Subject: Flatness station for photomasks, twelve a year

We are an optics research institute. We study how polishing and film stress bend photomasks, and our sites need an automated flatness metrology station that takes masks from cassettes, measures them unattended and sorts them. We will build twelve a year for our own experiments.

The masks are 6025 substrates: 152.4 mm square, 6.35 mm thick, 0.33 kg. We want a map of the whole face that is true to 50 nm, while people walk past. Nothing may touch a mask more than 6 mm in from its edge, and a mask must stay held if power or air fails. There are four cassette places along the front, 800 to 1000 mm above the floor. A calibration flat of the mask's size is kept at the station.

The station stands in a clean room at 21 °C. It may take up 1.5 m in width, 2.3 m in depth and 1.8 m in height when parked, and weigh 800 kg. Our goods lift has a floor of 1.4 by 1.6 m, so everything must go up in that. You have 230 V, 1.5 kW and clean air at 6 bar. No used air may be let out near the masks.

The handling side must carry 5 kg at its tool flange, to ISO 9409-1-31.5-4-M5, because we will fit tools of our own. We keep such equipment for fifteen years and repair it ourselves. Every moving unit must therefore be repairable from drawings and catalogue components; we do not want a sealed handling unit that its maker can discontinue.

Each site has its own light curtain, which the station must obey. No single fault may defeat a stop.

We aim at 150,000 euros a station for parts and labour, without the workstation, which we have.

Please tell us openly where a target is tight.

## Design

## What 50 nm asks of the mask's attitude

A mask lying flat on two opposite edges sags by 5ρgL⁴/(32Et²). For silica (2200 kg/m³, 72 GPa) that is 0.63 µm, twelve times the target. Standing 2° off vertical, it feels sin 2° of this: 22 nm. So the mask is measured upright, leaning on three supports, beside an upright reference flat.

Cassettes, handling and floor must not shake that pair. Flat and mask therefore share one table on four air isolators, and the handler stands on a frame of its own. This also solves the lift. The handler is 1.30 × 1.22 m and the instrument 1.23 × 0.90 m. Both roll on castors, and two 16 mm pins locate them on each other.

## Main choices

| Question | Chosen | Rejected, and why |
|---|---|---|
| Who holds the mask during measurement? | A stage on the isolated table | The handler: it stands on the floor side, and its grip squeezes the mask |
| Handler | Six-axis arm in a well | Gantry: its rails run above the masks and shed particles on them |
| Source of the arm | Own links, catalogue motors and reducers | Complete bought arm: the sealed unit that the customer rules out |
| Beam | Folded once by a mirror | Straight: the fibre launch would end 2.32 m behind the front edge, over the limit before any cover |
| Table | Aluminium, 1120 × 790 × 76.2 mm, 182 kg | Steel of that size: 529 kg, which leaves 271 kg for all the rest |
| Arm links | Sand castings | Milled from solid: the upper arm alone needs a 19 kg block, which the cost aim does not allow six times over |

## An arm that reaches the outer cassette

The outer cassette lies 510 mm to the side. With the gripper pointing forward and the mask 98 mm above its load plate, the wrist is 540 mm from the second joint. Links of 270 and 308 mm reach 578 mm.

Static torque with 5 kg at the flange and the arm level, using estimated link masses (upper arm 4.5, elbow 5.5, forearm 3.3, wrist 1.2 kg):

| Joint | Needed | Rated | Drive |
|---|---|---|---|
| J1 | acceleration only | 86 N m | 200 W, size 25, 120:1 |
| J2 | 32 + 44 = 76 N m | 86 N m | the same |
| J3 | 19 + 13 = 32 N m | 38 N m | 100 W, size 20, 100:1 |
| J4, J5 | about 4.5 N m | 12 and 10 N m | 50 W each |
| J6 | none if centred; 4.9 N m at 100 mm off-centre | 5 N m | 30 W |

J2 and J3 are tight in power as well. At 150°/s, J2's 76 N m is 199 W at the joint, before losses, from a 200 W motor; at 180°/s, J3's 32 N m is 101 W from a 100 W motor. With 5 kg at full reach the controller must hold them to about 110 and 130°/s.

Crossed-roller bearings in the reducers carry the links; J5 has a second, floating ball bearing. J2's peak of 217 N m on the upper arm's weakest section (about 51,800 mm³, an estimate) gives 4.2 MPa, so casting practice sets the 5 mm walls. J1 to J3 end on elastic stops.

A spring closes the gripper with 40 N a jaw, and air opens it. Grooved tips touch only the mask's edges.

## Handing over and swinging up

The arm slides the mask in level, 1.15 mm above its seats and 0.85 mm under the lips that later stop it from toppling. The isolators return to 0.1 mm, and I estimate 0.4 mm of droop at the mask's far edge. This is a tight fit.

The stage then swings 88°. Plate, frame and mask are about 9 kg at 0.2 m: 18 N m, against 38 N m rated. A set screw ends the swing with the mask's face 21 mm from the flat. Two screw actuators, 110 mm from a small gimbal, trim the fringes by ±0.5°. A 4 kN jack tilts the whole table, for a lean of 1° to 4°; it carries about 1.7 kN.

## Light and air

A mask's diagonal is 215.5 mm, so flat and collimator have 268 mm clear. The source is coherent over only 0.3 mm. A delay line adds twice the gap, 43 mm of its 60, so the front face makes fringes and the back face none. Three piezo actuators step the flat, which hangs on three leaf flexures.

A fan would shake the table. Instead, filtered air purges a closed box round the beam and leaves by a 5 mm vent: 0.6 × 19.6 mm² × 8.2 m/s = 5.8 l/min at 40 Pa. The gripper valve's exhaust is piped back through the arm to a filter in the rear panel.

## Making twelve a year

| Pieces | Material and process | What it asks of the shape |
|---|---|---|
| Arm links | A356, sand-cast, milled | Draft, cores, 2.5 mm of stock on faces |
| Arm covers | PA12, nylon powder printing | 2.5 mm walls; no mould to pay off |
| Table, bed, stage plates | 6061-T6 plate, routed or milled | Flat outlines, dowelled joints |
| Frames | S235 tube, sawn and welded | 3 mm left to the skin at the sides, filled by peeled shims |
| Skin and covers | DC01, laser-cut and bent | One thickness for most panels |
| Well, shield, shelf | Stainless 304 sheet and tube | Hardened clinch parts in the well |
| Mask contacts | Acetal, turned or milled | Finger tips and nest pegs are pressed into bored seats by 8 mm spigots |

Motors, reducers, belts, optics, isolators, jack and switchgear are bought.

## Cables and stops

Each motor has a lead of its own. At J1 to J4, the leads of the motors further out pass through the hollow reducers. The tool line loops round the wrist in 590 mm of conduit, for one turn of J6 each way. Cables to the table rise in a rear duct and hang in a free loop.

Stop button, door sensors, pendant and light curtain each have a two-channel input. A trip removes torque, closes all seven brakes and opens two contactors in series. Only a reset button closes them again. The brakes sit on the motors, so a broken or removed belt would let J1 run on and J2 to J5 or the swing fall. Each of the six needs a second brake on its reducer's input shaft; size and room are to be worked out.

## Assembly and service

The frames are welded and coated first, then electrics and skin go on. The arm is built from base to wrist and bolted to its pedestal. On the instrument, optics, covers and stage go on the table in that order, and the whole is then lowered onto its isolated cradle. With the air on, the cradle's four stops are set there by a 0.5 mm feeler gauge. To change a J2 or J3 belt, leads are unplugged at that joint and drawn back one at a time. Doors lift off.

## Check against the brief

| Target | Verdict |
|---|---|
| Map of the whole face, true to 50 nm | To be tested. In one map the stage's lips hide up to 3 mm of the edge at four spots: 44 mm to each side of the lower edge's middle, and 52 mm below the middle of each side. So each mask is mapped twice, at twice the time, and turned half round in between, a quarter at a time on the nest. The spots then lie at the upper edge and 52 mm above the middle, where there are no lips; accuracy to be tested, joined maps included. Reckoned as on two edges, sag is 22 nm at 2° lean, 44 nm at 4°; on the three supports it must still be worked out |
| Undisturbed by people walking past | To be tested |
| Touch within 6 mm of the edge | Met: 5.0 mm at worst, in the buffer rack |
| Mask held without power or air | Met in the gripper and on the stage, by spring (40 N a jaw; a level mask wedges it open with 11 N), brakes and lips; to be tested at hand-over, where the table sinks if air fails: four set screws in the cradle land on posts beside the isolators after 0.5 mm, before the lips, 0.85 mm off, reach the mask |
| Four cassettes, 800–1000 mm | Met: 892 mm |
| Calibration flat kept | Met: in a case on the table |
| Unattended, with sorting | Not shown: control program to be written and tried |
| Clean room at 21 °C | Not shown: particles to be counted against your room's class, drift from the station's own heat to be worked out |
| 1.5 × 2.3 × 1.8 m | Met: 1.34 × 2.07 × 1.60 m |
| 800 kg | About 630 kg estimated; to be weighed |
| Lift | Met, in two units, with the side cabinet and the cable duct loose |
| 230 V, 1.5 kW, 6 bar | Designed to 230 V and 6 bar; 1.5 kW not shown: ratings add up to 1200 + 2 × 240 + 100 = 1780 W, so what may run at once must be worked out and limited; power to be measured |
| No used air near masks | Gripper exhaust filtered at the handler's rear panel; the purge vent faces rearward, 20 mm inside the table's rear edge; the isolator valves would blow out under the table, so hoses take their air to a fitting in the rear of the cable duct; outflow of purge and isolators to be tested |
| 5 kg at the ISO flange | Met statically only without the second brakes and at the flange itself: J2 76 of 86 N m, J3 32 of 38. A load centred 100 mm out on the flange's axis adds 4.9 N m and leaves 5, 1 and 0.6 N m at J2, J3 and J5, too little on estimated masses. Links must be weighed and the second brakes fit in, or the drives grow; J2 and J3 slowed at full reach |
| Repairable | Met: own drawings, catalogue drives; for fifteen years, lives of reducers, belts and bearings to be worked out from your masks a day |
| Light curtain | Two-channel input provided; stopping time, which sets the curtain's distance, to be measured |
| No single fault defeats a stop | Missed while one belt alone links brake and joint; the rest to be tested |
| 150,000 euros | Not costed; castings, mould-free covers and bent sheet serve it; to be priced before release |

Weak spots that stay open: the 0.85 mm at hand-over, of which failing air leaves 0.85 − 0.5 = 0.35 mm for all errors, so the arm's must be measured; plain acetal, which can hold a charge, so a static-dissipative grade must replace it; and an arm whose joints can reach the well's deck, so the controller's zones must end its travel sooner.

Not yet in the model that follows: the static-dissipative acetal, and the second brakes, which hold up its release.

design.py (build123d, millimetres) builds the pieces and their assembly, and ends with product, the parts list, where each made piece names the folder of its shop programs. Its other words: bodies: what moves as one, the first standing still; joins: how the copies of a body hold; joints: a tree, each at 0 in the pose drawn; flexible: thin and springy; stops: copies that meet at the end of a range; couples: gears, screws, belts and cables; followers: pushed along until they touch; springs: their two ends; cables: drawn only; order: each copy with the way it comes from, and how far; show: about six seconds of the product at work; yearly: how many are made in a year; spec: the ratings, loads, sizes and flows of such a product; drives: what moves each axis; tools: tool points with their payload. Part 1 of 7:

FILE: design.py
"""Photomask flatness station: a Fizeau interferometer with a swing stage, docked to a cabinet with a six-axis arm."""

import math
from collections import defaultdict, namedtuple
from contextlib import contextmanager
from functools import cache

from build123d import *


X, Y, Z = Vector(1, 0, 0), Vector(0, 1, 0), Vector(0, 0, 1)
CUT = Mode.SUBTRACT
HERE = Location()

# Metric threads: pitch, clearance hole, cap head, counterbore, key, depth of a blind thread
Thread = namedtuple("Thread", "pitch clear head sink key depth")
METRIC = {
    2.5: Thread(0.45, 2.9, 4.5, 5.5, 2, 6), 3: Thread(0.5, 3.4, 5.5, 6.35, 2.5, 8), 4: Thread(0.7, 4.5, 7, 8, 3, 10), 5: Thread(0.8, 5.5, 8.5, 9.5, 4, 12),
    6: Thread(1, 6.6, 10, 11, 5, 15), 8: Thread(1.25, 9, 13, 15, 6, 19), 10: Thread(1.5, 11, 16, 18, 8, 23),
    12: Thread(1.75, 13.5, 18, 20, 10, 26), 16: Thread(2, 17.5, 24, 26, 14, 30),
}
CLINCH_HOLE = {3: 4.2, 4: 5.4}
RivetNut = namedtuple("RivetNut", "hole length thread")
RIVET_NUT = {4: RivetNut(6.1, 8.5, 5.5), 5: RivetNut(7.1, 10, 6), 6: RivetNut(9.1, 12, 7.5)}
PRESS, SLIP = -0.02, 0.03  # reamed dowel holes, against the pin
SEAT = 0.03  # play of a bored pilot or bearing seat
LEAD = 0.5  # lead-in chamfers
SPIGOT, SPIGOT_LONG, SPIGOT_GRIP = 8, 2.5, 0.04  # what touches the mask's edge is pressed into a bored seat by a spigot
DRILL_POINT = 0.3  # height of a 118 degree point, in diameters


# ---------------------------------------------------------------- patterns, sketches and features

def at_x(x, points):
    return [Vector(x, a, b) for a, b in points]


def at_y(y, points):
    return [Vector(a, y, b) for a, b in points]


def at_z(z, points):
    return [Vector(a, b, z) for a, b in points]


def polar(r, degrees, a=0, b=0):
    return a + r * math.cos(math.radians(degrees)), b + r * math.sin(math.radians(degrees))


def circle_of(count, pcd, start=0, a=0, b=0):
    return [polar(pcd / 2, start + 360 * k / count, a, b) for k in range(count)]


def corners(da, db, a=0, b=0):
    return [(a + i * da, b + j * db) for i in (-1, 1) for j in (-1, 1)]


def shifted(points, at):
    return [(a + at[0], b + at[1]) for a, b in points]


def facing(point, way):
    return Plane(Vector(point), z_dir=way).location


def spot(frame, point):
    return (frame * Pos(Vector(point))).position


def spots(frame, points):
    return [spot(frame, p) for p in points]


def heading(frame, way=Z):
    return spot(frame, way) - frame.position


def outline(*points):
    """A closed outline through (a, b) or (a, b, corner radius)."""
    nodes = []
    for k, p in enumerate(points):
        here = Vector(*p[:2])
        if len(p) < 3 or not p[2]:
            nodes.append([here])
            continue
        back, on = ((Vector(*q[:2]) - here).normalized() for q in (points[k - 1], points[(k + 1) % len(points)]))
        half = math.acos(back.dot(on)) / 2
        reach, sag = p[2] / math.tan(half), p[2] / math.sin(half) - p[2]
        nodes.append([here + back * reach, here + (back + on).normalized() * sag, here + on * reach])
    with BuildSketch() as sketch:
        with BuildLine():
            for node, after in zip(nodes, nodes[1:] + nodes[:1]):
                if len(node) == 3:
                    ThreePointArc(*node)
                if (node[-1] - after[0]).length > 1e-6:
                    Line(node[-1], after[0])
        make_face()
    return sketch.sketch


def rect(a0, a1, b0, b1, r=0):
    (a0, a1), (b0, b1) = sorted((a0, a1)), sorted((b0, b1))
    return outline((a0, b0, r), (a1, b0, r), (a1, b1, r), (a0, b1, r))


def centred(width, height, r=0, a=0, b=0):
    return rect(a - width / 2, a + width / 2, b - height / 2, b + height / 2, r)


def discs(d, points=((0, 0),)):
    with BuildSketch() as sketch:
        with Locations(*points):
            Circle(d / 2)
    return sketch.sketch


def slots(length, width, points, angle=0):
    with BuildSketch() as sketch:
        with Locations(*points):
            SlotOverall(length, width, rotation=angle)
    return sketch.sketch


def hexagon(across):
    return outline(*circle_of(6, across / math.cos(math.pi / 6)))


def hull(circles, inset=0):
    """The band round circles (a, b, r), listed counter-clockwise, drawn in by inset."""
    ring = [(Vector(a, b), r - inset) for a, b, r in circles]
    normals = [math.atan2((q - p).Y, (q - p).X) - math.acos((r - s) / (q - p).length) for (p, r), (q, s) in zip(ring, ring[1:] + ring[:1])]
    rim = lambda k, angle: ring[k][0] + Vector(math.cos(angle), math.sin(angle)) * ring[k][1]
    edges = []
    for k, leave in enumerate(normals):
        enter = normals[k - 1]
        edges.append(Edge.make_three_point_arc(rim(k, enter), rim(k, enter + (leave - enter) % math.tau / 2), rim(k, leave)))
        edges.append(Edge.make_line(rim(k, leave), rim((k + 1) % len(ring), leave)))
    return Face(Wire(edges))


def folded(points, t, r):
    """The section of a bent sheet: points follow one face, and the metal lies to their left."""
    path = [Vector(*p) for p in points]
    ways = [(b - a).normalized() for a, b in zip(path, path[1:])]
    near, far = [], []
    for k, p in enumerate(path):
        a, b = ways[max(k - 1, 0)], ways[min(k, len(ways) - 1)]
        q = p + Z.cross(a + b) * (t / (1 + a.dot(b)))
        turn = a.cross(b).Z
        radii = (0, 0) if abs(turn) < 1e-9 else (r + t, r) if turn > 0 else (r, r + t)
        near.append((p.X, p.Y, radii[0]))
        far.append((q.X, q.Y, radii[1]))
    return outline(*near, *far[::-1])


def across(axis, at):
    """The plane square to an axis; its sketch axes are y z, x z or x y."""
    return Plane.YZ.offset(at) if axis == X else Plane.XZ.offset(-at) if axis == Y else Plane.XY.offset(at)


def prism(sketch, axis, start, end, mode=Mode.ADD):
    extrude(across(axis, min(start, end)) * sketch, amount=abs(end - start), dir=axis, mode=mode)


def lofted(axis, sections, ruled=False):
    """A solid through (place along the axis, outline) pairs."""
    return Solid.make_loft([(across(axis, at) * shape).faces()[0].outer_wire() for at, shape in sections], ruled)


def turned(profile, points=((0, 0, 0),), way=Z, mode=Mode.ADD):
    """Revolves a (radius, height) profile about way, at each point."""
    solid = Solid.revolve((Plane.XZ * outline(*profile)).faces()[0], 360, Axis.Z)
    add([solid.moved(facing(p, way)) for p in points], mode=mode)


def ring(bore, d, z0, z1):
    return [(bore / 2, z0), (d / 2, z0), (d / 2, z1), (bore / 2, z1)]


def holes(points, way, d, depth):
    """Through holes or flat recesses; way points out of the face that they start on."""
    turned(ring(0, d, -depth, 0), points, way, CUT)


def seats(points, way, d, depth):
    """Bores with a lead-in."""
    turned([(0, 0), (0, -depth), (d / 2, -depth), (d / 2, -LEAD), (d / 2 + LEAD, 0)], points, way, CUT)


def spigot(z):
    """The end of a turned profile that stands on z, from its tip to its shoulder."""
    r = (SPIGOT + SPIGOT_GRIP) / 2
    return [(r - 0.3, z - SPIGOT_LONG), (r, z - SPIGOT_LONG + 0.3), (r, z)]


def spigot_seats(points, way):
    seats(points, way, SPIGOT, SPIGOT_LONG + 0.3)


def drilled(points, way, d, depth):
    turned([(0, 0), (0, -depth - DRILL_POINT * d), (d / 2, -depth), (d / 2, 0)], points, way, CUT)


def tap_drill(size):
    return math.floor((size - METRIC[size].pitch) * 10 + 0.51) / 10


def tapped(points, way, size, depth=None):
    """Blind threads, drilled three pitches deeper."""
    depth, core = depth or METRIC[size].depth, tap_drill(size)
    floor = depth + 3 * METRIC[size].pitch
    turned([(0, 0), (0, -floor - DRILL_POINT * core), (core / 2, -floor), (core / 2, -depth), (size / 2, -depth), (size / 2, 0)], points, way, CUT)


def doweled(points, way, d, depth):
    """Blind reamed holes, drilled a little deeper."""
    core = round(d) - (0.1 if d > round(d) else 0.2)
    turned([(0, 0), (0, -depth - 1 - DRILL_POINT * core), (core / 2, -depth - 1), (core / 2, -depth), (d / 2, -depth), (d / 2, 0)], points, way, CUT)


def clearance(points, way, size, depth, sink=0):
    """Holes for screws, counterbored by sink."""
    hole, bore = METRIC[size].clear / 2, METRIC[size].sink / 2
    turned([(0, 0), (0, -depth), (hole, -depth), *([(hole, -sink), (bore, -sink), (bore, 0)] if sink else [(hole, 0)])], points, way, CUT)


def inner_threads(points, way, size, depth, pitch=None):
    """The tapped holes of a bought part, for the product's list."""
    return [{"male": False, "d": size, "pitch": pitch or METRIC[size].pitch, "from": list(Vector(p)), "to": list(Vector(p) - way * depth)} for p in points]


def outer_thread(size, pitch, z0, z1):
    return [{"male": True, "d": size, "pitch": pitch, "from": [0, 0, z0], "to": [0, 0, z1]}]


# ---------------------------------------------------------------- standard parts

BUTTON_HEAD = {3: (5.7, 1.65, 2), 4: (7.6, 2.2, 2.5), 5: (9.5, 2.75, 3), 6: (10.5, 3.3, 4)}
NUT = {3: (5.5, 2.4), 5: (8, 4.7), 8: (13, 4), 16: (24, 8)}


@cache
def make_cap_screw(size, length):
    thread = METRIC[size]
    with BuildPart() as screw:
        turned([(0, -length), (size / 2, -length), (size / 2, 0), (thread.head / 2, 0), (thread.head / 2, size), (0, size)])
        prism(hexagon(thread.key), Z, 0.45 * size, size, CUT)
    return screw.part


@cache
def make_button_screw(size, length):
    head, high, key = BUTTON_HEAD[size]
    with BuildPart() as screw:
        turned([(0, -length), (size / 2, -length), (size / 2, 0), (head / 2, 0), (head / 2, 0.25 * high), (0.27 * head, high), (0, high)])
        prism(hexagon(key), Z, 0.35 * high, high, CUT)
    return screw.part


@cache
def make_set_screw(size, length):
    with BuildPart() as screw:
        turned(ring(0, size, -length, 0))
        prism(hexagon(size / 2), Z, -0.4 * length, 0, CUT)
    return screw.part


@cache
def make_pin(d, length):
    with BuildPart() as pin:
        turned([(0, 0), (d / 2 - 0.4, 0), (d / 2, 0.4), (d / 2, length - 0.4), (d / 2 - 0.4, length), (0, length)])
    return pin.part


@cache
def make_stud(size, length):
    with BuildPart() as stud:
        turned(ring(0, size, 0, length))
    return stud.part


@cache
def make_nut(size, flats=None, high=None):
    flats, high = (flats, high) if flats else NUT[size]
    with BuildPart() as nut:
        prism(hexagon(flats), Z, 0, high)
        holes([(0, 0, high)], Z, size, high)
    return nut.part


@cache
def make_washer(bore, d, thick):
    with BuildPart() as washer:
        turned(ring(bore, d, 0, thick))
    return washer.part


@cache
def make_clinch_nut(size):
    body, high = {3: (6.3, 1.5), 4: (7.9, 2)}[size]
    with BuildPart() as nut:
        turned([(size / 2, -0.9), (CLINCH_HOLE[size] / 2, -0.9), (CLINCH_HOLE[size] / 2, 0), (body / 2, 0), (body / 2, high), (size / 2, high)])
    return nut.part


@cache
def make_rivet_nut(size):
    # Flush with z = 0; the bulge that setting raises behind the wall is left out
    hole, length, thread = RIVET_NUT[size]
    with BuildPart() as nut:
        turned(ring(size, hole, -length, 0))
        holes([(0, 0, 0)], Z, size + 0.4, length - thread)
    return nut.part


@cache
def make_grommet(hole, thick, cable=None):
    r, bore = hole / 2, cable / 2 if cable else 0.375 * hole
    with BuildPart() as grommet:
        turned([(bore, 2), (r + 2, 2), (r + 2, 0), (r, 0), (r, -thick), (r + 1, -thick), (r, -thick - 3), (bore, -thick - 3)])
    return grommet.part


BLANKING, BLANKING_HEAD, BLANKING_LENGTH = 10, 16, 6


@cache
def make_blanking_screw():
    r, head = BLANKING / 2, BLANKING_HEAD / 2
    with BuildPart() as screw:
        turned([(0, 1.5), (head - 1, 1.5), (head, 0.5), (head, 0), (r, 0), (r, -BLANKING_LENGTH), (0, -BLANKING_LENGTH)])
        prism(hexagon(4), Z, -2, 1.5, CUT)
    return screw.part


@cache
def make_standoff(size, length):
    with BuildPart() as standoff:
        turned(ring(size, CLINCH_HOLE[size], 0, length))
    return standoff.part


Gland = namedtuple("Gland", "bore flats cap high")
GLAND = {12: Gland(7, 15, 16.7, 22), 16: Gland(10.2, 19, 21.2, 25)}


@cache
def make_gland(size):
    bore, flats, cap, high = GLAND[size]
    with BuildPart() as gland:
        turned([(0, -8), (size / 2, -8), (size / 2, 5.5), (cap / 2, 5.5), (cap / 2, high - 6), (size / 2, high), (0, high)])
        prism(hexagon(flats), Z, 0, 3.5)
        holes([(0, 0, high)], Z, bore, high + 8)
    return gland.part


@cache
def make_bearing_ring(bore, d, width, outer):
    """One ring of a ball bearing; the balls' room is drawn as a rib on the inner ring."""
    mid, rib = (bore + d) / 4, (d - bore) / 12
    race = lambda play: [(mid - rib + play, 0), (mid - rib + play, 0.3 * width - play), (mid + play, 0.3 * width - play), (mid + play, 0.7 * width + play), (mid - rib + play, 0.7 * width + play), (mid - rib + play, width)]
    edge = d / 2 if outer else bore / 2
    with BuildPart() as part:
        turned([*race(0.05 if outer else 0), (edge, width), (edge, 0)])
    return part.part


@cache
def make_lip_seal(bore, d, width):
    """As fitted, with its lip on the shaft; its open side, z = 0, faces the grease."""
    with BuildPart() as seal:
        turned([(bore / 2 + 1.5, width), (d / 2, width), (d / 2, 0), (d / 2 - 1.5, 0), (d / 2 - 1.5, width - 1.8), (bore / 2 + 2.8, width - 1.8), (bore / 2 + 2, 1), (bore / 2 + 0.02, 2)])
    return seal.part


# ---------------------------------------------------------------- drive parts

# Strain-wave units. z = 0 is the flange's back, the output face is at z = length.
Reducer = namedtuple("Reducer", "d output length flange spline flange_pcd output_pcd screw count bore shaft pilot grams")
SIZE_25 = Reducer(110, 90, 40, 22, 63.5, 102, 77, 4, 8, 29, 38, 64, 2100)
SIZE_20 = Reducer(90, 75, 36, 19, 51, 84, 62, 3, 8, 21, 30, 54, 1380)
SIZE_17 = Reducer(80, 64, 34, 19, 43, 74, 54, 3, 8, 19, 25, 45, 1000)
SIZE_14 = Reducer(70, 54, 28, 14, 35.5, 64, 44, 3, 6, 14, 20, 36, 490)
FLAT_14 = Reducer(55, 42.5, 25, 12, 30, 49, 36, 3, 6, 6, 12, 0, 330)
PILOT_HIGH, SHAFT_OUT, SHAFT_FLAT, CLOCK_PIN, CLOCK_OUT = 3, 11, 0.5, 3, 4
SET_SCREW_AT, INPUT_OUT = 7.5, 27.5  # from the reducer's face; the input shaft runs right through its pulley

# Servo motors with brake and absolute encoder. z = 0 is the flange's face, the shaft points to +z.
Servo = namedtuple("Servo", "side pilot pcd screw shaft reach stator brake encoder grams")
SERVO_200 = Servo(60, 50, 70, 5, 11, 30, 58, 36, 22, 1300)
SERVO_100 = Servo(40, 30, 46, 4, 8, 25, 60, 30, 18, 680)
SERVO_50 = Servo(40, 30, 46, 4, 8, 20, 42, 30, 18, 530)
SERVO_30 = Servo(28, 20, 32, 3, 6, 16, 36, 20, 14, 220)
SERVO_PILOT_HIGH, SERVO_FLANGE, PLUG_SIDE, PLUG_HIGH = 2.5, 7, 12, 5

# Belt stages of 3 mm pitch. z = 0 is the face of the wall that the reducer stands on; the motor lies along +x.
Stage = namedtuple("Stage", "large small belt post_x post_y post_d post_length post_screw plate sleeve_d sleeve_bore")
LARGE_STAGE = Stage(60, 40, 300, 39, 39, 10, 26, 5, 6.35, 27.5, 24)
ELBOW_STAGE = Stage(48, 30, 216, 27, 30, 8, 24, 4, 4.76, 18, 15.5)
FOREARM_STAGE = ELBOW_STAGE._replace(large=40, belt=204)
WRIST_STAGE = ELBOW_STAGE._replace(large=36, belt=330)
BELT_PITCH, BELT_THICK, PITCH_LINE, BELT_TRAVEL = 3, 1.3, 0.38, 1.5
WALL = 10  # between reducer and belt
PULLEY_AT, PULLEY_WIDE, NARROW_PULLEY, PULLEY_RIM = -28, 13, 9, 1.2
SLEEVE_FLANGE, HARNESS_D, HARNESS_SCREW, HARNESS_FOOT = 2, 15.5, (-23, 0), 3
BUSH_SEAT, BUSH_MOUTH, BUSH_GRIP = 4, 4, 0.1  # on a sleeve's free end

# The harness parts behind the sleeves of J2 and J3. Each lead has a place in the holder there, and an angle in the bundle.
JOINT_PLUG, JOINT_PLUG_AT, PLUG_PITCH, PLUG_PLAY = 8, (41, 65), 9.5, 0.3
PLUG_PAD, PLUG_GRIP = 2, 0.5
HOLDER_HIGH, HOLDER_THICK, HOLDER_SCREWS = 50, 6, [(0, -27), (0, 27)]
Lead = namedtuple("Lead", "d column row angle")
LEADS = {"J2": Lead(5, 1, -1, 315), "J3": Lead(4.5, 1, 1, 16), "J4": Lead(4.5, 0, 1, 67), "J5": Lead(4.5, 0, -1, 254), "J6": Lead(4.5, -1, -1, 203), "tool": Lead(6.5, -1, 1, 135)}


def flange_holes(unit):
    return circle_of(unit.count, unit.flange_pcd, 180 / unit.count)


def output_holes(unit):
    return circle_of(4, unit.output_pcd, 22.5) if unit is FLAT_14 else circle_of(unit.count, unit.output_pcd, 180 / unit.count)


def clock_hole(unit):
    return [(unit.output_pcd / 2, 0)]


def key_section(shaft, play=0):
    """The DIN 6885 key that comes with a motor or reducer, where it stands out of the shaft toward -x."""
    wide, high = (4, 1.5) if shaft == SERVO_200.shaft else (3, 1.2)
    return rect(-shaft / 2 - high - 10 * play, 1 - shaft / 2, -wide / 2 - play, wide / 2 + play)


def race(unit, play):
    """The line on which the crossed rollers run."""
    r, low, high = unit.output / 2 - 1 + play, 0.25 * unit.flange, unit.flange
    return [(r - 2, low + 0.5 - 10 * play), (r - 2, (low + high) / 2 - 2), (r, (low + high) / 2), (r - 2, (low + high) / 2 + 2), (r - 2, high)]


@cache
def make_flexspline(unit):
    back, r = 0.25 * unit.flange, unit.spline / 2
    with BuildPart() as hat:
        turned(ring(unit.shaft + 0.1, unit.d, 0, back))
        turned(ring(2 * r - 1.2, 2 * r, back, 0.8 * unit.length))
        if unit.count == 8:
            turned(ring(unit.shaft + 0.1, unit.pilot, -PILOT_HIGH, 0))
        clearance(at_z(back, flange_holes(unit)), Z, unit.screw, back)
    return hat.part


@cache
def make_roller_outer_ring(unit):
    with BuildPart() as part:
        turned([*race(unit, 0.05), (unit.d / 2, unit.flange), (unit.d / 2, 0.25 * unit.flange)])
        clearance(at_z(unit.flange, flange_holes(unit)), Z, unit.screw, unit.flange)
    return part.part


@cache
def make_roller_inner_ring(unit):
    line, bore = race(unit, 0), unit.spline / 2 + 1
    with BuildPart() as part:
        turned([*line, (line[-1][0], unit.flange + 1), (bore, unit.flange + 1), (bore, line[0][1])])
    return part.part


@cache
def make_circular_spline(unit):
    with BuildPart() as part:
        turned(ring(unit.spline + 0.2, unit.output, unit.flange + 1, unit.length))
        turned(ring(unit.shaft + 0.1, unit.output, 0.85 * unit.length, unit.length))
        if unit.pilot:
            turned(ring(unit.shaft + 0.1, unit.pilot, unit.length, unit.length + PILOT_HIGH))
            prism(discs(CLOCK_PIN, clock_hole(unit)), Z, unit.length, unit.length + CLOCK_OUT)
        holes(at_z(unit.length, output_holes(unit)), Z, unit.screw, 10)
    return part.part


@cache
def make_wave_generator(unit, through=False):
    """through: the pulley sits on the output's side."""
    out = INPUT_OUT if unit.count == 8 else SHAFT_OUT
    low = -SHAFT_OUT if through else -out if unit.pilot else 0.5
    high = unit.length + (out if through else SHAFT_OUT if unit.count == 8 else -0.5)
    with BuildPart() as part:
        turned(ring(unit.bore, unit.shaft, low, high))
        turned(ring(unit.bore, unit.shaft + 4, 0.25 * unit.flange + 0.05, 0.85 * unit.length - 0.05))
        turned(ring(unit.bore, unit.spline - 1.4, 0.55 * unit.length, 0.78 * unit.length))
        flat = rect(unit.shaft / 2 - SHAFT_FLAT, unit.shaft, -unit.shaft, unit.shaft)
        if unit.pilot:
            prism(flat, Z, low, -PILOT_HIGH, CUT)
            prism(key_section(unit.shaft), Z, *((unit.length + PILOT_HIGH + 1, high - 1) if through else (low + 1, -PILOT_HIGH - 1)))
        else:
            prism(rect(-2, 2, -unit.bore / 2 - 1, SHAFT_FLAT - unit.bore / 2), Z, low, high)  # drives on the motor shaft's flat
        if unit.count == 8:
            prism(flat, Z, unit.length + PILOT_HIGH, high, CUT)
    return part.part


def servo_holes(servo, x=0):
    return circle_of(4, servo.pcd, 45, x)


def servo_length(servo):
    return servo.stator + servo.brake + servo.encoder


def servo_section(servo):
    a, b = servo.side / 2, 0.36 * servo.side
    section = outline((a, -b), (a, b), (b, a), (-b, a), (-a, b), (-a, -b), (-b, -a), (b, -a))
    return section if servo is SERVO_30 else section - discs(METRIC[servo.screw].head + 1, servo_holes(servo))  # a way for the screws and their key


@cache
def make_servo_stator(servo):
    with BuildPart() as case:
        prism(centred(servo.side, servo.side, 2), Z, -SERVO_FLANGE, 0)
        prism(servo_section(servo), Z, -servo.stator, -SERVO_FLANGE)
        turned(ring(0, servo.pilot, 0, SERVO_PILOT_HIGH))
        holes([(0, 0, SERVO_PILOT_HIGH)], Z, servo.shaft + 0.1, servo.stator + SERVO_PILOT_HIGH)
        holes([(0, 0, -10)], Z, servo.side / 2 + 1, servo.stator - 16)
        holes(at_z(0, servo_holes(servo)), Z, servo.screw if servo is SERVO_30 else METRIC[servo.screw].clear, SERVO_FLANGE)
    return case.part


@cache
def make_servo_rotor(servo):
    with BuildPart() as rotor:
        turned(ring(0, servo.shaft, -servo_length(servo) + 5, servo.reach))
        turned(ring(0, servo.side / 2, -servo.stator + 6.05, -10.05))  # magnets, between the two bearings
        turned(ring(0, 0.7 * servo.side, -servo.stator - 6, -servo.stator - 3))  # brake disc
        turned(ring(0, 0.6 * servo.side, -servo_length(servo) + 5, -servo_length(servo) + 6))  # code disc
        prism(rect(servo.shaft / 2 - SHAFT_FLAT, servo.shaft, -servo.shaft, servo.shaft), Z, 4, servo.reach, CUT)
        if servo is not SERVO_30:
            prism(key_section(servo.shaft), Z, 6, servo.reach - 1)
    return rotor.part


@cache
def make_servo_brake(servo):
    with BuildPart() as brake:
        prism(servo_section(servo), Z, -servo.stator - servo.brake, -servo.stator)
        holes([(0, 0, -servo.stator)], Z, servo.shaft + 1, servo.brake)
        holes([(0, 0, -servo.stator)], Z, 0.7 * servo.side + 2, 6.2)
        if servo is SERVO_30:
            prism(centred(PLUG_SIDE, PLUG_SIDE - 2, 1.5, 0, servo_plug(servo).Z), Y, servo.side / 2 - 2.5, servo.side / 2, CUT)
    return brake.part


def servo_plug(servo):
    """Where the lead leaves the keyed socket, which faces +y. J6's is sunk in the motor's flank, in line with the trunnion's bore."""
    if servo is SERVO_30:
        return Vector(0, servo.side / 2, -servo.stator - 6)
    return Vector(0, servo.side / 2 + PLUG_HIGH, -servo_length(servo) + servo.encoder / 2)


@cache
def make_servo_encoder(servo):
    front, plug = -servo.stator - servo.brake, servo_plug(servo)
    with BuildPart() as cap:
        turned(ring(0, servo.side - 2, -servo_length(servo), front))
        if servo is not SERVO_30:
            prism(centred(PLUG_SIDE, PLUG_SIDE - 2, 1.5, 0, plug.Z), Y, 0, plug.Y)
        holes([(0, 0, front)], Z, 0.6 * servo.side + 2, servo.encoder - 3)
    return cap.part


def pulley_radius(teeth):
    return teeth * BELT_PITCH / math.tau - PITCH_LINE


def belt_span(stage):
    """The distance between the pulleys' axes that the belt's length gives."""
    large, small = (teeth * BELT_PITCH / math.pi for teeth in (stage.large, stage.small))
    rest = stage.belt - math.pi * (large + small) / 2
    return (rest + math.sqrt(rest ** 2 - 2 * (large - small) ** 2)) / 4


@cache
def make_pulley(teeth, bore, wide, flanged, hub, hub_length, screw_at):
    """A keyed pulley from z = 0 to wide; a positive hub_length lies beyond wide, a negative one below 0."""
    r, rim = pulley_radius(teeth), PULLEY_RIM if flanged else 0
    with BuildPart() as pulley:
        turned([(0, 0), (r + 2.2, 0), (r + 2.2, rim), (r, rim), (r, wide - rim), (r + 2.2, wide - rim), (r + 2.2, wide), (0, wide)] if flanged else ring(0, 2 * r, 0, wide))
        prism(discs(1.6, circle_of(teeth, 2 * r - 0.4, 180 / teeth)), Z, rim, wide - rim, CUT)
        if hub_length:
            turned(ring(0, hub, *((wide, wide + hub_length) if hub_length > 0 else (hub_length, 0))))
        holes([(0, 0, 30)], Z, bore + 0.02, 60)
        prism(key_section(bore, 0.01), Z, -30, 30, CUT)
        holes([(r, 0, screw_at)], X, 3, r)
    return pulley.part


def driven_pulley(unit, stage):
    """Sizes of the pulley on a reducer. It has no flanges, so that the belt slides on from the side."""
    if unit is SIZE_14:
        return stage.large, unit.shaft, NARROW_PULLEY, False, 0, 0, NARROW_PULLEY / 2
    return stage.large, unit.shaft, PULLEY_WIDE, False, unit.shaft + 10, -PULLEY_AT - PULLEY_WIDE - PILOT_HIGH - 0.5, -PULLEY_AT - SET_SCREW_AT


def motor_pulley(servo, stage):
    if stage is WRIST_STAGE:
        return stage.small, servo.shaft, NARROW_PULLEY, True, 0, 0, NARROW_PULLEY / 2
    return stage.small, servo.shaft, PULLEY_WIDE, True, servo.shaft + 10, -5.5, -2.8


@cache
def make_belt(stage, wide):
    band = [(0, 0, pulley_radius(stage.large)), (belt_span(stage), 0, pulley_radius(stage.small))]
    with BuildPart() as belt:
        prism(hull(band, -BELT_THICK), Z, 1.5, wide - 1.5)
        prism(hull(band, -0.02), Z, 0, wide, CUT)
    return belt.part


def stage_posts(stage):
    return corners(stage.post_x, stage.post_y)


def plate_front(stage):
    return -WALL - stage.post_length


def motor_slot_sizes(servo, x):
    return (servo.pilot + 0.2, [(x, 0)]), (METRIC[servo.screw].clear + 0.5, servo_holes(servo, x))


def motor_slots(servo, x, frame, thick):
    """The slots in which a motor slides to tension its belt; frame lies on the motor's face."""
    for width, points in motor_slot_sizes(servo, x):
        extrude(frame * slots(width + 2 * BELT_TRAVEL, width, points), amount=thick, dir=heading(frame), mode=CUT)


def stage_outline(stage, servo, inset=0):
    edge, span, nose = stage.post_d / 2 + 3, belt_span(stage), servo.side / 2 - 2
    return hull([(-stage.post_x, -stage.post_y, edge), (stage.post_x, -stage.post_y, edge), (span + nose, -nose, 6),
                 (span + nose, nose, 6), (stage.post_x, stage.post_y, edge), (-stage.post_x, stage.post_y, edge)], inset)


def motor_plate(stage, servo):
    with BuildPart() as plate:
        prism(stage_outline(stage, servo), Z, -stage.plate, 0)
        motor_slots(servo, belt_span(stage), Pos(0, 0, -stage.plate), stage.plate)
        clearance(at_z(0, stage_posts(stage)), Z, stage.post_screw, stage.plate)
        seats([(0, 0, -stage.plate)], -Z, stage.sleeve_d + 0.5, stage.plate)
        holes(at_z(0, [HARNESS_SCREW]), Z, 3, stage.plate)
        holes(at_z(0, HOLDER_SCREWS), Z, 4, stage.plate)
    return plate.part


@cache
def make_large_motor_plate():
    return motor_plate(LARGE_STAGE, SERVO_200)


@cache
def make_small_motor_plate():
    return motor_plate(ELBOW_STAGE, SERVO_100)


def nut_plate(servo, stage):
    """Lies behind a motor's slots, so that its screws are tightened from the open side while the belt is held taut."""
    with BuildPart() as plate:
        prism(centred(servo.side + 2, servo.side + 2, 4), Z, 0, stage.plate)
        holes([(0, 0, stage.plate)], Z, servo.side / 2 + 4, stage.plate)
        prism(rect(0, servo.side, -4, 4), Z, 0, stage.plate, CUT)  # passes the key for the pulley's set screw
        holes(at_z(stage.plate, servo_holes(servo)), Z, servo.screw, stage.plate)
    return plate.part


@cache
def make_large_nut_plate():
    return nut_plate(SERVO_200, LARGE_STAGE)


@cache
def make_small_nut_plate():
    return nut_plate(SERVO_100, ELBOW_STAGE)


def spacer(bore, d, length):
    with BuildPart() as part:
        turned([(bore / 2, 0), (d / 2 - 0.3, 0), (d / 2, 0.3), (d / 2, length - 0.3), (d / 2 - 0.3, length), (bore / 2, length)])
    return part.part


@cache
def make_large_motor_post():
    return spacer(METRIC[LARGE_STAGE.post_screw].clear, LARGE_STAGE.post_d, LARGE_STAGE.post_length)


@cache
def make_small_motor_post():
    return spacer(METRIC[ELBOW_STAGE.post_screw].clear, ELBOW_STAGE.post_d, ELBOW_STAGE.post_length)


def sleeve_length(stage, unit):
    return stage.plate - plate_front(stage) + unit.length + SHAFT_OUT + 1 + BUSH_SEAT


def cable_sleeve(stage, unit):
    """Bonded into the motor plate with retaining compound, it keeps the cables off the fast hollow shaft."""
    r, bore, length = stage.sleeve_d / 2, stage.sleeve_bore / 2, sleeve_length(stage, unit)
    with BuildPart() as sleeve:
        turned([(bore, 1 - SLEEVE_FLANGE), (bore + 1, -SLEEVE_FLANGE), (r + 2, -SLEEVE_FLANGE), (r + 2, 0), (r + 0.22, 0), (r + 0.22, stage.plate), (r, stage.plate + 1), (r, length), (bore, length)])
    return sleeve.part


@cache
def make_large_sleeve():
    return cable_sleeve(LARGE_STAGE, SIZE_25)


@cache
def make_small_sleeve():
    return cable_sleeve(ELBOW_STAGE, SIZE_20)


@cache
def make_sleeve_bush(stage):
    """A bell mouth on the sleeve's end, z = 0, over which the leads bend and turn."""
    r, bore = (stage.sleeve_d - BUSH_GRIP) / 2, stage.sleeve_bore / 2
    rim = bore + BUSH_MOUTH + 1.5
    with BuildPart() as bush:
        turned([(r, -BUSH_SEAT), (rim, -BUSH_SEAT), (rim, BUSH_MOUTH, 1.5), (bore, BUSH_MOUTH, BUSH_MOUTH), (bore, 0), (r, 0)])
    return bush.part


def lead_slot(name):
    return LEADS[name].column * PLUG_PITCH, LEADS[name].row * PLUG_PITCH


def plug_places(name):
    """A motor's power plug and its encoder plug; the tool's plug and its two air couplers."""
    x, y = lead_slot(name)
    return [(x, y - PLUG_PITCH / 2), (x, y + PLUG_PITCH / 2)] + [(x - PLUG_PITCH, y)] * (name == "tool")


@cache
def make_plug_holder():
    """Stands on a motor plate's back, z = 0, just under the joint's cover."""
    with BuildPart() as holder:
        prism(rect(-25, 16, -32, 32, 5), Z, -HOLDER_HIGH, HOLDER_THICK - HOLDER_HIGH)
        prism(discs(9, HOLDER_SCREWS), Z, HOLDER_THICK - HOLDER_HIGH, 0)
        clearance(at_z(0, HOLDER_SCREWS), Z, 4, HOLDER_HIGH)
        holes(at_z(-HOLDER_HIGH, [at for name in LEADS for at in plug_places(name)]), -Z, JOINT_PLUG + PLUG_PLAY, HOLDER_THICK)
    return holder.part


@cache
def make_plug_pad():
    """Lies on the holder; its tight holes grip the plugs."""
    with BuildPart() as pad:
        prism(rect(-25, 16, -21, 21, 2), Z, -HOLDER_HIGH - PLUG_PAD, -HOLDER_HIGH)
        holes(at_z(-HOLDER_HIGH, [at for name in LEADS for at in plug_places(name)]), Z, JOINT_PLUG - PLUG_GRIP, PLUG_PAD)
    return pad.part


@cache
def make_joint_plug():
    """Both halves, mated. Either passes a sleeve and its clamp beside the other motors' leads."""
    r, length = JOINT_PLUG / 2, JOINT_PLUG_AT[1] - JOINT_PLUG_AT[0]
    with BuildPart() as plug:
        turned([(0, 0), (r - 1, 0), (r, 2), (r, length - 2), (r - 1, length), (0, length)])
    return plug.part


@cache
def make_cable_clamp():
    """Stands on a motor plate's back, z = 0, and grips the harness where it leaves the sleeve."""
    with BuildPart() as clamp:
        prism(centred(12, 10, 1, *HARNESS_SCREW), Z, -HARNESS_FOOT, 0)
        prism(outline((-19.5, -HARNESS_FOOT), (-19.5, -10), (-8, -10), (-8, -6), (-17, -6), (-17, -HARNESS_FOOT)), Y, -3, 3)
        turned(ring(HARNESS_D, HARNESS_D + 3, -10, -6))
        clearance(at_z(0, [HARNESS_SCREW]), Z, 3, HARNESS_FOOT)
    return clamp.part


# ---------------------------------------------------------------- the arm

J1_Y, PEDESTAL_TOP = 530, 425
J2_HEIGHT, J2_AHEAD, UPPER_ARM, J4_BEHIND, FOREARM, WRIST_REACH = 335, 75, 270, 90, 295, 80
J1_TURN, J2_LEAN, J3_LEAN, J5_LEAN = -90, -15, 1, 37
J1_LIMITS, J2_LIMITS, J3_LIMITS = (-170, 170), (-100, 135), (-119, 166)
OVERRUN = 1.5  # degrees from each of these limits to its buffer. The arm is mastered with its flange on a gauge, not on the buffers

BASE = Pos(0, J1_Y, PEDESTAL_TOP)
UPPER = BASE * Pos(0, -J2_AHEAD, J2_HEIGHT) * Rot(J2_LEAN, 0, 0)
ELBOW = UPPER * Pos(0, 0, UPPER_ARM) * Rot(J3_LEAN, 0, 0)
FORE = ELBOW * Pos(0, J4_BEHIND, 0)
WRIST = FORE * Pos(0, 0, FOREARM) * Rot(J5_LEAN, 0, 0)
TOOL = WRIST * Pos(0, 0, WRIST_REACH)

STOCK, CAST_WALL, CAST_FILLET, COVER_WALL, CORE_PRINT = 2.5, 5, 3, 2.5, 25
HUB_FACE, HUB_GAP, HUB_FLOOR = 58, 8, 8  # shoulder and elbow end at x = HUB_FACE, the upper arm starts HUB_GAP further on
SEAL_WIDE = 8
SEAL_D = {SIZE_25: 125, SIZE_20: 105, SIZE_17: 92}


def drive_frame(origin, toward, way):
    return Plane(Vector(origin), x_dir=toward, z_dir=way).location


# Base: below the deck of the well
BASE_HIGH, FOOT_HIGH, FOOT_HALF, FOOT_TAIL, FOOT_BOLTS = 155, 16, 100, -152, corners(102.5, 85, -22.5)
FOOT_DOWELS, SPOT_FACE = [(55, 88), (-85, -89)], 2
BASE_HULL = [(0, 0, 87), (-117, 42, 27), (-117, -42, 27)]
BASE_TAPER, BASE_RIM = 3, 13
DECK_SCREWS = [(68, -36), (68, 36), (-124, -57), (-124, 57)]
DECK_DOWELS, DECK_EARTH = [(77.5, 0), (-134.5, 0)], (-112, 25)
PANEL_X, PANEL_HALF, PANEL_Z, PANEL_HIGH, PANEL_THICK = -146, 44, 77, 110, 2.28
PANEL_WINDOW, PANEL_SCREWS = (64, 86), corners(38, 49, 0, PANEL_Z)
ARM_SOCKET, ARM_AIR, ARM_EXHAUST, ARM_SOCKET_D, AIR_FITTING_D = (-12, 54), (21, 45), (21, 68), 32, 12
BASE_BOARD, BASE_BOARD_AT, BOARD_THICK, BOARD_POST = (58, 36), 100, 1.6, 8
BASE_BOARD_HOLES, BACKUP_PLUG, CELL_PLUG, BOARD_CORNER = corners(25, 14), (-12, -11), (14, -11), 2
CELL_CASE, CELL_EAR, CELL_SCREWS, CELL_PORT, CELL_PORT_D = (58, 18, 18), 2.5, [(0, -14), (0, 14)], (5.5, 75), 10
DECK_TOP = BASE_HIGH + WALL
J1_SEAT = DECK_TOP + SIZE_25.length
J1_THREAD = 9  # for the reducer's screws, in the shoulder's cast floor
J1_DRIVE = drive_frame((0, 0, DECK_TOP), -X, Z)
J1_UNIT = drive_frame((0, 0, J1_SEAT), -X, -Z)
COLLAR_D, COLLAR_HIGH, COLLAR_SCREWS = 134, 36, [polar(62, a) for a in (0, 115, 245)]
J1_STOP_R, J1_STOP_THICK, J1_STOP_FOOT, J1_STOP_NECK, J1_STOP_GIVE = COLLAR_D / 2 + 5, 12.7, (60, 14), 16, 10
J1_STOP_HALF = round(J1_STOP_R * math.tan(math.radians(180 - J1_LIMITS[1] - OVERRUN) / 2), 1)
J1_STOP_Y, J1_SPRING, J1_SPRING_PRESS = -J1_STOP_R - J1_STOP_THICK / 2, (12, 26), 0.5
CAGE_HALF, CAGE_OUT, CAGE_HIGH, CAGE_SINK, CAGE_PLAY = 68, -100, 19, 6.5, 0.2
CAGE_POCKET = J1_STOP_FOOT[0] / 2 + J1_SPRING[1] - J1_SPRING_PRESS
CAGE_SCREWS, CAGE_DOWELS = [(s * x, y) for s in (-1, 1) for x, y in ((55, -63), (30, -92.5))], [(s * 54, -92.5) for s in (-1, 1)]
DOG_SCREWS, DOG_DOWELS, DOG_GRIP = [(y, J1_SEAT + 8) for y in (-12, 12)], [(y, J1_SEAT + 8) for y in (-31, 31)], 12


@cache
def base_casting():
    """The casting's outside with its stock, and its core with the prints."""
    low, high = -STOCK, BASE_HIGH + STOCK
    foot = lambda e: rect(FOOT_TAIL + e, FOOT_HALF - e, e - FOOT_HALF, FOOT_HALF - e, 20 - e)
    pad = lambda e: rect(PANEL_X - 5.5 + e, -120, e - PANEL_HALF - 3, PANEL_HALF + 3 - e, 5)
    with BuildPart() as skin:
        add(lofted(Z, [(low, foot(0)), (FOOT_HIGH, foot(0.6))], True))
        add(lofted(Z, [(FOOT_HIGH, hull(BASE_HULL, -3)), (FOOT_HIGH + 5, hull(BASE_HULL)), (high, hull(BASE_HULL, BASE_TAPER))], True))
        add(lofted(Z, [(FOOT_HIGH, pad(0.6)), (PANEL_Z + PANEL_HIGH / 2 + 3, pad(3))], True))
    neck = BASE_TAPER + BASE_RIM
    with BuildPart() as core:
        add(lofted(Z, [(z, hull(BASE_HULL, e)) for z, e in ((low - CORE_PRINT, 8), (low, 6), (BASE_HIGH - 40, 8.5), (BASE_HIGH - 22, neck), (high, neck + 0.5), (high + CORE_PRINT, neck + 2))], True))
    return skin.part, core.part


def cast_blank(casting):
    skin, *cores = casting
    add(skin)
    add(cores, mode=CUT)


def face_off(axis, at, way):
    """Takes off the stock that lies beyond a machined face."""
    prism(centred(1000, 1000), axis, at, at + way * 20, CUT)


@cache
def make_base():
    with BuildPart() as base:
        cast_blank(base_casting())
        face_off(Z, 0, -1)
        face_off(Z, BASE_HIGH, 1)
        prism(rect(-60, 60, FOOT_HIGH + 4, BASE_HIGH), X, PANEL_X - 10, PANEL_X, CUT)
        prism(centred(*PANEL_WINDOW, 8, 0, PANEL_Z), X, PANEL_X, PANEL_X + 14, CUT)
        holes(at_x(PANEL_X, PANEL_SCREWS), -X, 4, 20)
        holes(at_z(FOOT_HIGH, FOOT_BOLTS), Z, 22, SPOT_FACE)
        clearance(at_z(FOOT_HIGH, FOOT_BOLTS), Z, 10, FOOT_HIGH)
        doweled(at_z(0, FOOT_DOWELS), -Z, 6 + SLIP, 9)
        tapped(at_z(BASE_HIGH, DECK_SCREWS), Z, 6)
        doweled(at_z(BASE_HIGH, DECK_DOWELS), Z, 5 + PRESS, 10)
    return base.part


def output_seat(unit, frame, floor):
    """Pilot bore, screw holes and dowel hole for a reducer's output; frame is the reducer's."""
    way = -heading(frame)
    seats([spot(frame, (0, 0, unit.length))], way, unit.pilot + SEAT, floor)
    clearance(spots(frame, at_z(unit.length, output_holes(unit))), way, unit.screw, floor)
    holes(spots(frame, at_z(unit.length, clock_hole(unit))), way, CLOCK_PIN + SLIP, floor)


def flange_seat(unit, frame, floor):
    """Pilot bore and tapped holes for a reducer's flange."""
    seats([frame.position], heading(frame), unit.pilot + SEAT, floor)
    holes(spots(frame, at_z(0, flange_holes(unit))), heading(frame), unit.screw, floor)


def post_threads(stage, frame):
    holes(spots(frame, at_z(0, stage_posts(stage))), heading(frame), stage.post_screw, WALL)


@cache
def make_base_deck():
    with BuildPart() as deck:
        prism(hull([*BASE_HULL, *((s * (CAGE_HALF - 6), CAGE_OUT + 6, 6 + BASE_TAPER) for s in (-1, 1))], BASE_TAPER), Z, BASE_HIGH, DECK_TOP)
        output_seat(SIZE_25, J1_UNIT, WALL)
        post_threads(LARGE_STAGE, J1_DRIVE)
        clearance(at_z(DECK_TOP, DECK_SCREWS), Z, 6, WALL)
        clearance(at_z(DECK_TOP, COLLAR_SCREWS), Z, 4, WALL)
        holes(at_z(DECK_TOP, DECK_DOWELS), Z, 5 + SLIP, WALL)
        holes(at_z(DECK_TOP, CAGE_SCREWS), Z, 6, WALL)
        holes(at_z(DECK_TOP, CAGE_DOWELS), Z, 8 + PRESS, WALL)
        holes(at_z(DECK_TOP, [DECK_EARTH]), Z, 5, WALL)
    return deck.part


@cache
def make_stop_block():
    """Reaches through the hatch; the shoulder's dog meets it at both ends of J1, and drives its foot against a spring in the cage."""
    half, foot, side, neck = J1_STOP_FOOT[0] / 2, DECK_TOP + J1_STOP_FOOT[1], J1_STOP_NECK / 2, J1_SEAT - 15
    right = [(half, DECK_TOP, 1), (half, foot, 1), (side, foot, 2.5), (side, neck - 3, 0), (J1_STOP_HALF, neck, 3), (J1_STOP_HALF, J1_SEAT - 5, 0)]
    with BuildPart() as block:
        prism(outline(*right, *((-x, z, r) for x, z, r in right[::-1])), Y, -J1_STOP_R - J1_STOP_THICK, -J1_STOP_R)
    return block.part


@cache
def make_stop_cage():
    top, wide = DECK_TOP + CAGE_HIGH, J1_STOP_THICK + 2 * CAGE_PLAY
    right = [(CAGE_HALF, CAGE_OUT, 6), (CAGE_HALF, -55, 4), (43, -55, 4), (22, -COLLAR_D / 2 - 1.3, 12)]
    with BuildPart() as cage:
        prism(outline(*right, *((-x, y, r) for x, y, r in right[::-1])), Z, DECK_TOP, top)
        prism(centred(2 * CAGE_POCKET, wide, 3.5, 0, J1_STOP_Y), Z, DECK_TOP, DECK_TOP + J1_STOP_FOOT[1] + CAGE_PLAY, CUT)
        prism(centred(J1_STOP_NECK + 2 * J1_STOP_GIVE + 6, wide, 3.5, 0, J1_STOP_Y), Z, DECK_TOP, top, CUT)
        clearance(at_z(top, CAGE_SCREWS), Z, 6, CAGE_HIGH, CAGE_SINK)
        holes(at_z(top, CAGE_DOWELS), Z, 8 + SLIP, CAGE_HIGH)
    return cage.part


@cache
def make_stop_spring():
    r, length = J1_SPRING[0] / 2, J1_SPRING[1]
    with BuildPart() as spring:
        turned([(0, 0), (r - 2, 0), (r, 2), (r, length), (0, length)])
    return spring.part


@cache
def make_stop_dog():
    face, low, wing = J1_STOP_R + J1_STOP_THICK, J1_SEAT - 13, DOG_DOWELS[1][0] + 8
    right = [(J1_STOP_HALF, low, 0), (J1_STOP_HALF, J1_SEAT, 4), (wing, J1_SEAT, 3), (wing, J1_SEAT + 16, 3)]
    with BuildPart() as dog:
        prism(outline(*right, *((-y, z, r) for y, z, r in right[::-1])), X, HUB_FACE, face)
        prism(rect(-20, 20, low, J1_SEAT - 3), X, HUB_FACE, J1_STOP_R, CUT)
        clearance(at_x(face, DOG_SCREWS), X, 6, face - HUB_FACE, face - HUB_FACE - DOG_GRIP)
        holes(at_x(face, DOG_DOWELS), X, 8 + SLIP, face - HUB_FACE)
    return dog.part

@cache
def make_base_collar():
    high, bore, seat, r = COLLAR_HIGH, SIZE_25.d / 2 + 2, SEAL_D[SIZE_25] / 2 - 0.02, COLLAR_D / 2
    with BuildPart() as collar:
        turned([(bore, 0), (r, 0), (r, high - 2), (r - 2, high), (seat + LEAD, high), (seat, high - LEAD), (seat, high - SEAL_WIDE), (bore, high - SEAL_WIDE)])
        tapped(at_z(0, COLLAR_SCREWS), -Z, 4)
    return collar.part


def base_board_posts():
    return [(a, BASE_BOARD_AT + b) for a, b in BASE_BOARD_HOLES]


@cache
def make_connector_panel():
    with BuildPart() as panel:
        prism(centred(2 * PANEL_HALF, PANEL_HIGH, 4, 0, PANEL_Z), X, PANEL_X - PANEL_THICK, PANEL_X)
        for points, d in ((PANEL_SCREWS, METRIC[4].clear), ([ARM_SOCKET], ARM_SOCKET_D + 0.4), ([ARM_AIR, ARM_EXHAUST], AIR_FITTING_D + 0.4), (base_board_posts(), CLINCH_HOLE[3]),
                          (shifted(CELL_SCREWS, (0, BASE_BOARD_AT)), 3), ([CELL_PORT], CELL_PORT_D)):
            holes(at_x(PANEL_X, points), X, d, PANEL_THICK)
    return panel.part


@cache
def make_backup_cell():
    """On the outside of the connector panel, behind the left door."""
    with BuildPart() as case:
        prism(centred(*CELL_CASE[:2], 3), Z, 0, CELL_CASE[2])
        prism(slots(37, 9, [(0, 0)], 90), Z, 0, CELL_EAR)
        clearance(at_z(CELL_EAR, CELL_SCREWS), Z, 3, CELL_EAR)
    return case.part


def bare_board(size, screws):
    with BuildPart() as board:
        prism(centred(*size, BOARD_CORNER), Z, 0, BOARD_THICK)
        holes(at_z(BOARD_THICK, screws), Z, 3.2, BOARD_THICK)
    return board.part


@cache
def make_backup_board():
    return bare_board(BASE_BOARD, BASE_BOARD_HOLES)


# Shoulder and elbow: tubs that open toward -x, closed there by a domed cover
SHOULDER_HULL = [(-J2_AHEAD, J2_HEIGHT, 75), (-45, 227, 26), (45, 227, 26), (10, 268, 60)]
SHOULDER_ROOM = [(-J2_AHEAD, J2_HEIGHT, 75), (-42, 235, 23), (42, 235, 23), (10, 268, 60)]
SHOULDER_RIM, SHOULDER_END = -56, -120
SHOULDER_SCREWS = [polar(66, 215, -J2_AHEAD, J2_HEIGHT), (52, 218), polar(51, 30, 10, 268)]
J2_DRIVE = drive_frame((HUB_FACE, -J2_AHEAD, J2_HEIGHT), (0, *polar(1, -35)), X)
ELBOW_HULL = [(0, 0, 61), (114, -22, 32), (130, 68, 16), (48, 68, 16)]
ELBOW_ROOM = [(0, 0, 61), (114, -22, 32), (130, 57, 16), (54, 57, 16)]
ELBOW_RIM, ELBOW_END, ELBOW_TOP = -58, -102, 80
ELBOW_SCREWS = [polar(52.5, 160), polar(52.5, 275), (136, 20)]
J3_DRIVE = drive_frame((HUB_FACE, 0, 0), Y, X)
TUB_TAPER, COVER_EAR = 2.4, 4
J4_COLLAR, J4_COLLAR_TOP, J4_COLLAR_SCREWS, J4_NOTCH = (116, 108), 115, corners(51.5, 44), 39
J4_DRIVE = drive_frame((0, 0, ELBOW_TOP + WALL), -X, Z)
J4_SEAT = ELBOW_TOP + WALL + SIZE_17.length
J4_UNIT = drive_frame((0, 0, J4_SEAT), -X, -Z)
J4_DOWELS = [(52, -28), (52, 28)]

# A pin in a boss of the upper arm runs in a groove of each black ring, with a pad at each end: the mechanical ends of J2 and J3
Track = namedtuple("Track", "r limits drawn way pin pad dowels")
TRACKS = {SIZE_25: Track(72, J2_LIMITS, J2_LEAN, 1, 10, 32, 14), SIZE_20: Track(60, J3_LIMITS, J3_LEAN, -1, 8, 20, 6)}
STOP_PIN_LONG, STOP_PIN_OUT, TRACK_PLAY, TRACK_DEEP, STOP_PAD, PAD_BULGE = 30, 5, 0.5, 5.5, 5, 1


def ring_dowels(unit):
    return [polar(unit.d / 2 + 7.5, s * TRACKS[unit].dowels) for s in (-1, 1)]


def stop_pin(unit):
    track = TRACKS[unit]
    return polar(track.r, 180 + track.way * (track.drawn - sum(track.limits) / 2))


def track_arc(track, start, end, wide):
    """A slot along the pin's circle, between two angles from the middle of its travel."""
    with BuildSketch() as sketch:
        SlotArc(Edge.make_three_point_arc(*(polar(track.r, 180 + a) for a in (start, (start + end) / 2, end))), wide)
    return sketch.sketch


def track_ends(track):
    """The angle at which the pin meets a pad, and the one at which the groove's round end begins."""
    travel = (track.limits[1] - track.limits[0]) / 2 + OVERRUN
    return travel, travel + math.degrees((track.pad - TRACK_PLAY) / track.r)


def track_outline(unit):
    track = TRACKS[unit]
    return track_arc(track, -track_ends(track)[1], track_ends(track)[1], track.pin + 2 * TRACK_PLAY)


def stop_pad(unit):
    """Narrower than its groove, so that it can bulge; turned over, it serves the other end."""
    track = TRACKS[unit]
    travel, end = track_ends(track)
    with BuildPart() as pad:
        prism(track_arc(track, travel, end + math.degrees(PAD_BULGE / track.r), track.pin + 2 * (TRACK_PLAY - PAD_BULGE)), Z, -STOP_PAD / 2, STOP_PAD / 2)
        prism(Rot(0, 0, 180 + travel) * centred(3 * track.pin, 2 * track.pin, 0, track.r, -track.pin / 2), Z, -STOP_PAD, STOP_PAD, CUT)
    return pad.part


@cache
def make_shoulder_pad():
    return stop_pad(SIZE_25)


@cache
def make_elbow_pad():
    return stop_pad(SIZE_20)


def tub_casting(outside, room, rim, screws, unit, centre):
    mouth, top = rim - STOCK, HUB_FACE + STOCK
    with BuildPart() as skin:
        add(lofted(X, [(mouth, hull(outside, TUB_TAPER)), (top, hull(outside))], True))
    with BuildPart() as core:
        add(lofted(X, [(mouth - CORE_PRINT, hull(room, TUB_TAPER + CAST_WALL + 1.5)), (mouth, hull(room, TUB_TAPER + CAST_WALL)), (HUB_FACE - WALL - 2, hull(room, CAST_WALL))], True))
        fillet(core.faces().sort_by(Axis.X)[-1].edges(), CAST_FILLET)
        turned([(0, mouth - CORE_PRINT), (8.2, mouth - CORE_PRINT), (6.5, rim + 18), (0, rim + 24)], at_x(0, screws), X, CUT)
        turned([(0, 0), (unit.pilot / 2 - 2, 0), (unit.pilot / 2 - STOCK, top), (unit.pilot / 2 - STOCK - 1.5, top + CORE_PRINT), (0, top + CORE_PRINT)], at_x(0, [centre]), X)
    return skin.part, core.part


def wall_spot_faces(points, frame):
    """Take the cast skin off the inside of a tub's wall, at points of its drive."""
    holes(spots(frame, at_z(-WALL - 3, points)), -X, 20, 3)


def tub_features(rim, screws, unit, stage, frame):
    face_off(X, HUB_FACE, 1)
    face_off(X, rim, -1)
    flange_seat(unit, frame, WALL + 2)
    wall_spot_faces(stage_posts(stage), frame)
    post_threads(stage, frame)
    doweled(spots(frame, at_z(0, ring_dowels(unit))), X, 6 + PRESS, 6.5)
    tapped(at_x(rim, screws), -X, 4)


@cache
def shoulder_casting():
    return tub_casting(SHOULDER_HULL, SHOULDER_ROOM, SHOULDER_RIM, SHOULDER_SCREWS, SIZE_25, (-J2_AHEAD, J2_HEIGHT))


@cache
def make_shoulder():
    with BuildPart() as shoulder:
        cast_blank(shoulder_casting())
        tub_features(SHOULDER_RIM, SHOULDER_SCREWS, SIZE_25, LARGE_STAGE, J2_DRIVE)
        wall_spot_faces([(belt_span(LARGE_STAGE), 0)], J2_DRIVE)  # room for the end of the J2 motor's shaft, over the travel of its slots
        face_off(Z, J1_SEAT, -1)
        seats([(0, 0, J1_SEAT)], -Z, SIZE_25.pilot + SEAT, 18)
        tapped(spots(J1_UNIT, at_z(0, flange_holes(SIZE_25))), -Z, SIZE_25.screw, J1_THREAD)
        tapped(at_x(HUB_FACE, DOG_SCREWS), X, 6)
        doweled(at_x(HUB_FACE, DOG_DOWELS), X, 8 + PRESS, 10.5)
    return shoulder.part


@cache
def elbow_casting():
    return tub_casting(ELBOW_HULL, ELBOW_ROOM, ELBOW_RIM, ELBOW_SCREWS, SIZE_20, (0, 0))


def j4_notch():
    return rect(ELBOW_RIM - 20, 38, J4_BEHIND - J4_NOTCH, J4_BEHIND + J4_NOTCH, 8)


@cache
def make_elbow():
    with BuildPart() as elbow:
        cast_blank(elbow_casting())
        tub_features(ELBOW_RIM, ELBOW_SCREWS, SIZE_20, ELBOW_STAGE, J3_DRIVE)
        face_off(Z, ELBOW_TOP, 1)
        prism(j4_notch(), Z, ELBOW_TOP - 20, ELBOW_TOP, CUT)
        tapped(at_z(ELBOW_TOP, [(a, J4_BEHIND + b) for a, b in J4_COLLAR_SCREWS]), Z, 4)
        doweled(at_z(ELBOW_TOP, shifted(J4_DOWELS, (0, J4_BEHIND))), Z, 4 + PRESS, 8.5)
    return elbow.part


def domed_cover(outside, rim, end, screws, edge):
    """Carries a tub's outline on, and rounds it off over the last edge millimetres."""
    def skin(wall):
        last, r = end + wall, edge - wall
        rounding = [(last + r * (1 - math.sin(a)), TUB_TAPER + 1 + wall + r * (1 - math.cos(a))) for a in (math.radians(d) for d in (0, 15, 30, 48, 65, 82))]
        straight = [(rim + bool(wall), TUB_TAPER + wall)] + [(rim + (rounding[0][0] - rim) * k, TUB_TAPER + wall + k) for k in (0.06, 0.2, 0.4, 0.6, 0.8, 0.92)]
        return lofted(X, [(x, hull(outside, e)) for x, e in straight + rounding])

    with BuildPart() as room:
        add(skin(COVER_WALL))
        for at in screws:
            foot = hull(outside).outer_wire().closest_points(at)[0]
            prism(hull([(*at, 6.5), (foot.X, foot.Y, 10)]), X, end - 1, rim + 2, CUT)
    with BuildPart() as cover:
        add(skin(0))
        add(room.part, mode=CUT)
        clearance(at_x(end - 1, screws), -X, 4, rim - end + 1, rim - end + 1 - COVER_EAR)
    return cover.part


@cache
def make_shoulder_cover():
    return domed_cover(SHOULDER_HULL, SHOULDER_RIM, SHOULDER_END, SHOULDER_SCREWS, 20)


@cache
def make_elbow_cover():
    return domed_cover(ELBOW_HULL, ELBOW_RIM, ELBOW_END, ELBOW_SCREWS, 12)


def labyrinth_ring(unit, d):
    """The black ring in the gap of a joint, bonded on the reducer's flange with retaining compound and doweled to the housing."""
    bore, wide = unit.d / 2 + 0.05, HUB_GAP - 0.5
    with BuildPart() as part:
        turned([(bore + LEAD, 0), (d / 2 - 1.5, 0), (d / 2, 1.5), (d / 2, wide), (bore, wide), (bore, LEAD)])
        prism(track_outline(unit), Z, wide - TRACK_DEEP, wide, CUT)
        holes(at_z(wide, ring_dowels(unit)), Z, 6 + SLIP, wide)
    return part.part


@cache
def make_shoulder_ring():
    return labyrinth_ring(SIZE_25, 160)


@cache
def make_elbow_ring():
    return labyrinth_ring(SIZE_20, 138)


@cache
def make_forearm_collar():
    with BuildPart() as collar:
        prism(centred(*J4_COLLAR, 12), Z, ELBOW_TOP, J4_COLLAR_TOP)
        holes([(0, 0, J4_COLLAR_TOP)], Z, SIZE_17.d + 7, J4_COLLAR_TOP - ELBOW_TOP - WALL)
        seats([(0, 0, J4_COLLAR_TOP)], Z, SEAL_D[SIZE_17] - 0.04, SEAL_WIDE)
        output_seat(SIZE_17, J4_UNIT, WALL)
        post_threads(FOREARM_STAGE, J4_DRIVE)
        clearance(at_z(J4_COLLAR_TOP, J4_COLLAR_SCREWS), Z, 4, J4_COLLAR_TOP - ELBOW_TOP, 13)
        doweled(at_z(ELBOW_TOP, J4_DOWELS), -Z, 4 + SLIP, 5)
    return collar.part


# Upper arm: one hollow casting on the +x side, with a lid over each hub
UPPER_IN, UPPER_OUT, UPPER_R, UPPER_WAIST = HUB_FACE + HUB_GAP, 168, (82, 68), 380
UPPER_CROWN = [(UPPER_IN - STOCK, 0), (70, 0.25), (85, 0.8), (105, 1.7), (125, 3), (142, 4.9), (155, 7.7), (164, 11.6), (UPPER_OUT, 15.5)]
LID_THICK = 3.04  # flat round lids
Hub = namedtuple("Hub", "z unit lid mouth screws")
HUBS = [Hub(0, SIZE_25, 128, 94, circle_of(4, 113, 30)), Hub(UPPER_ARM, SIZE_20, 100, 76, circle_of(4, 88, 35, 0, UPPER_ARM))]
BUFFER_AT = Vector(128, -53, 205)
SCOOP_AT, SCOOP_R, SCOOP_FLOOR, SCOOP_FILLET = (72, 101), 40, 105, 8  # a scoop in the rear inner edge takes the forearm's bulge when J3 folds right back
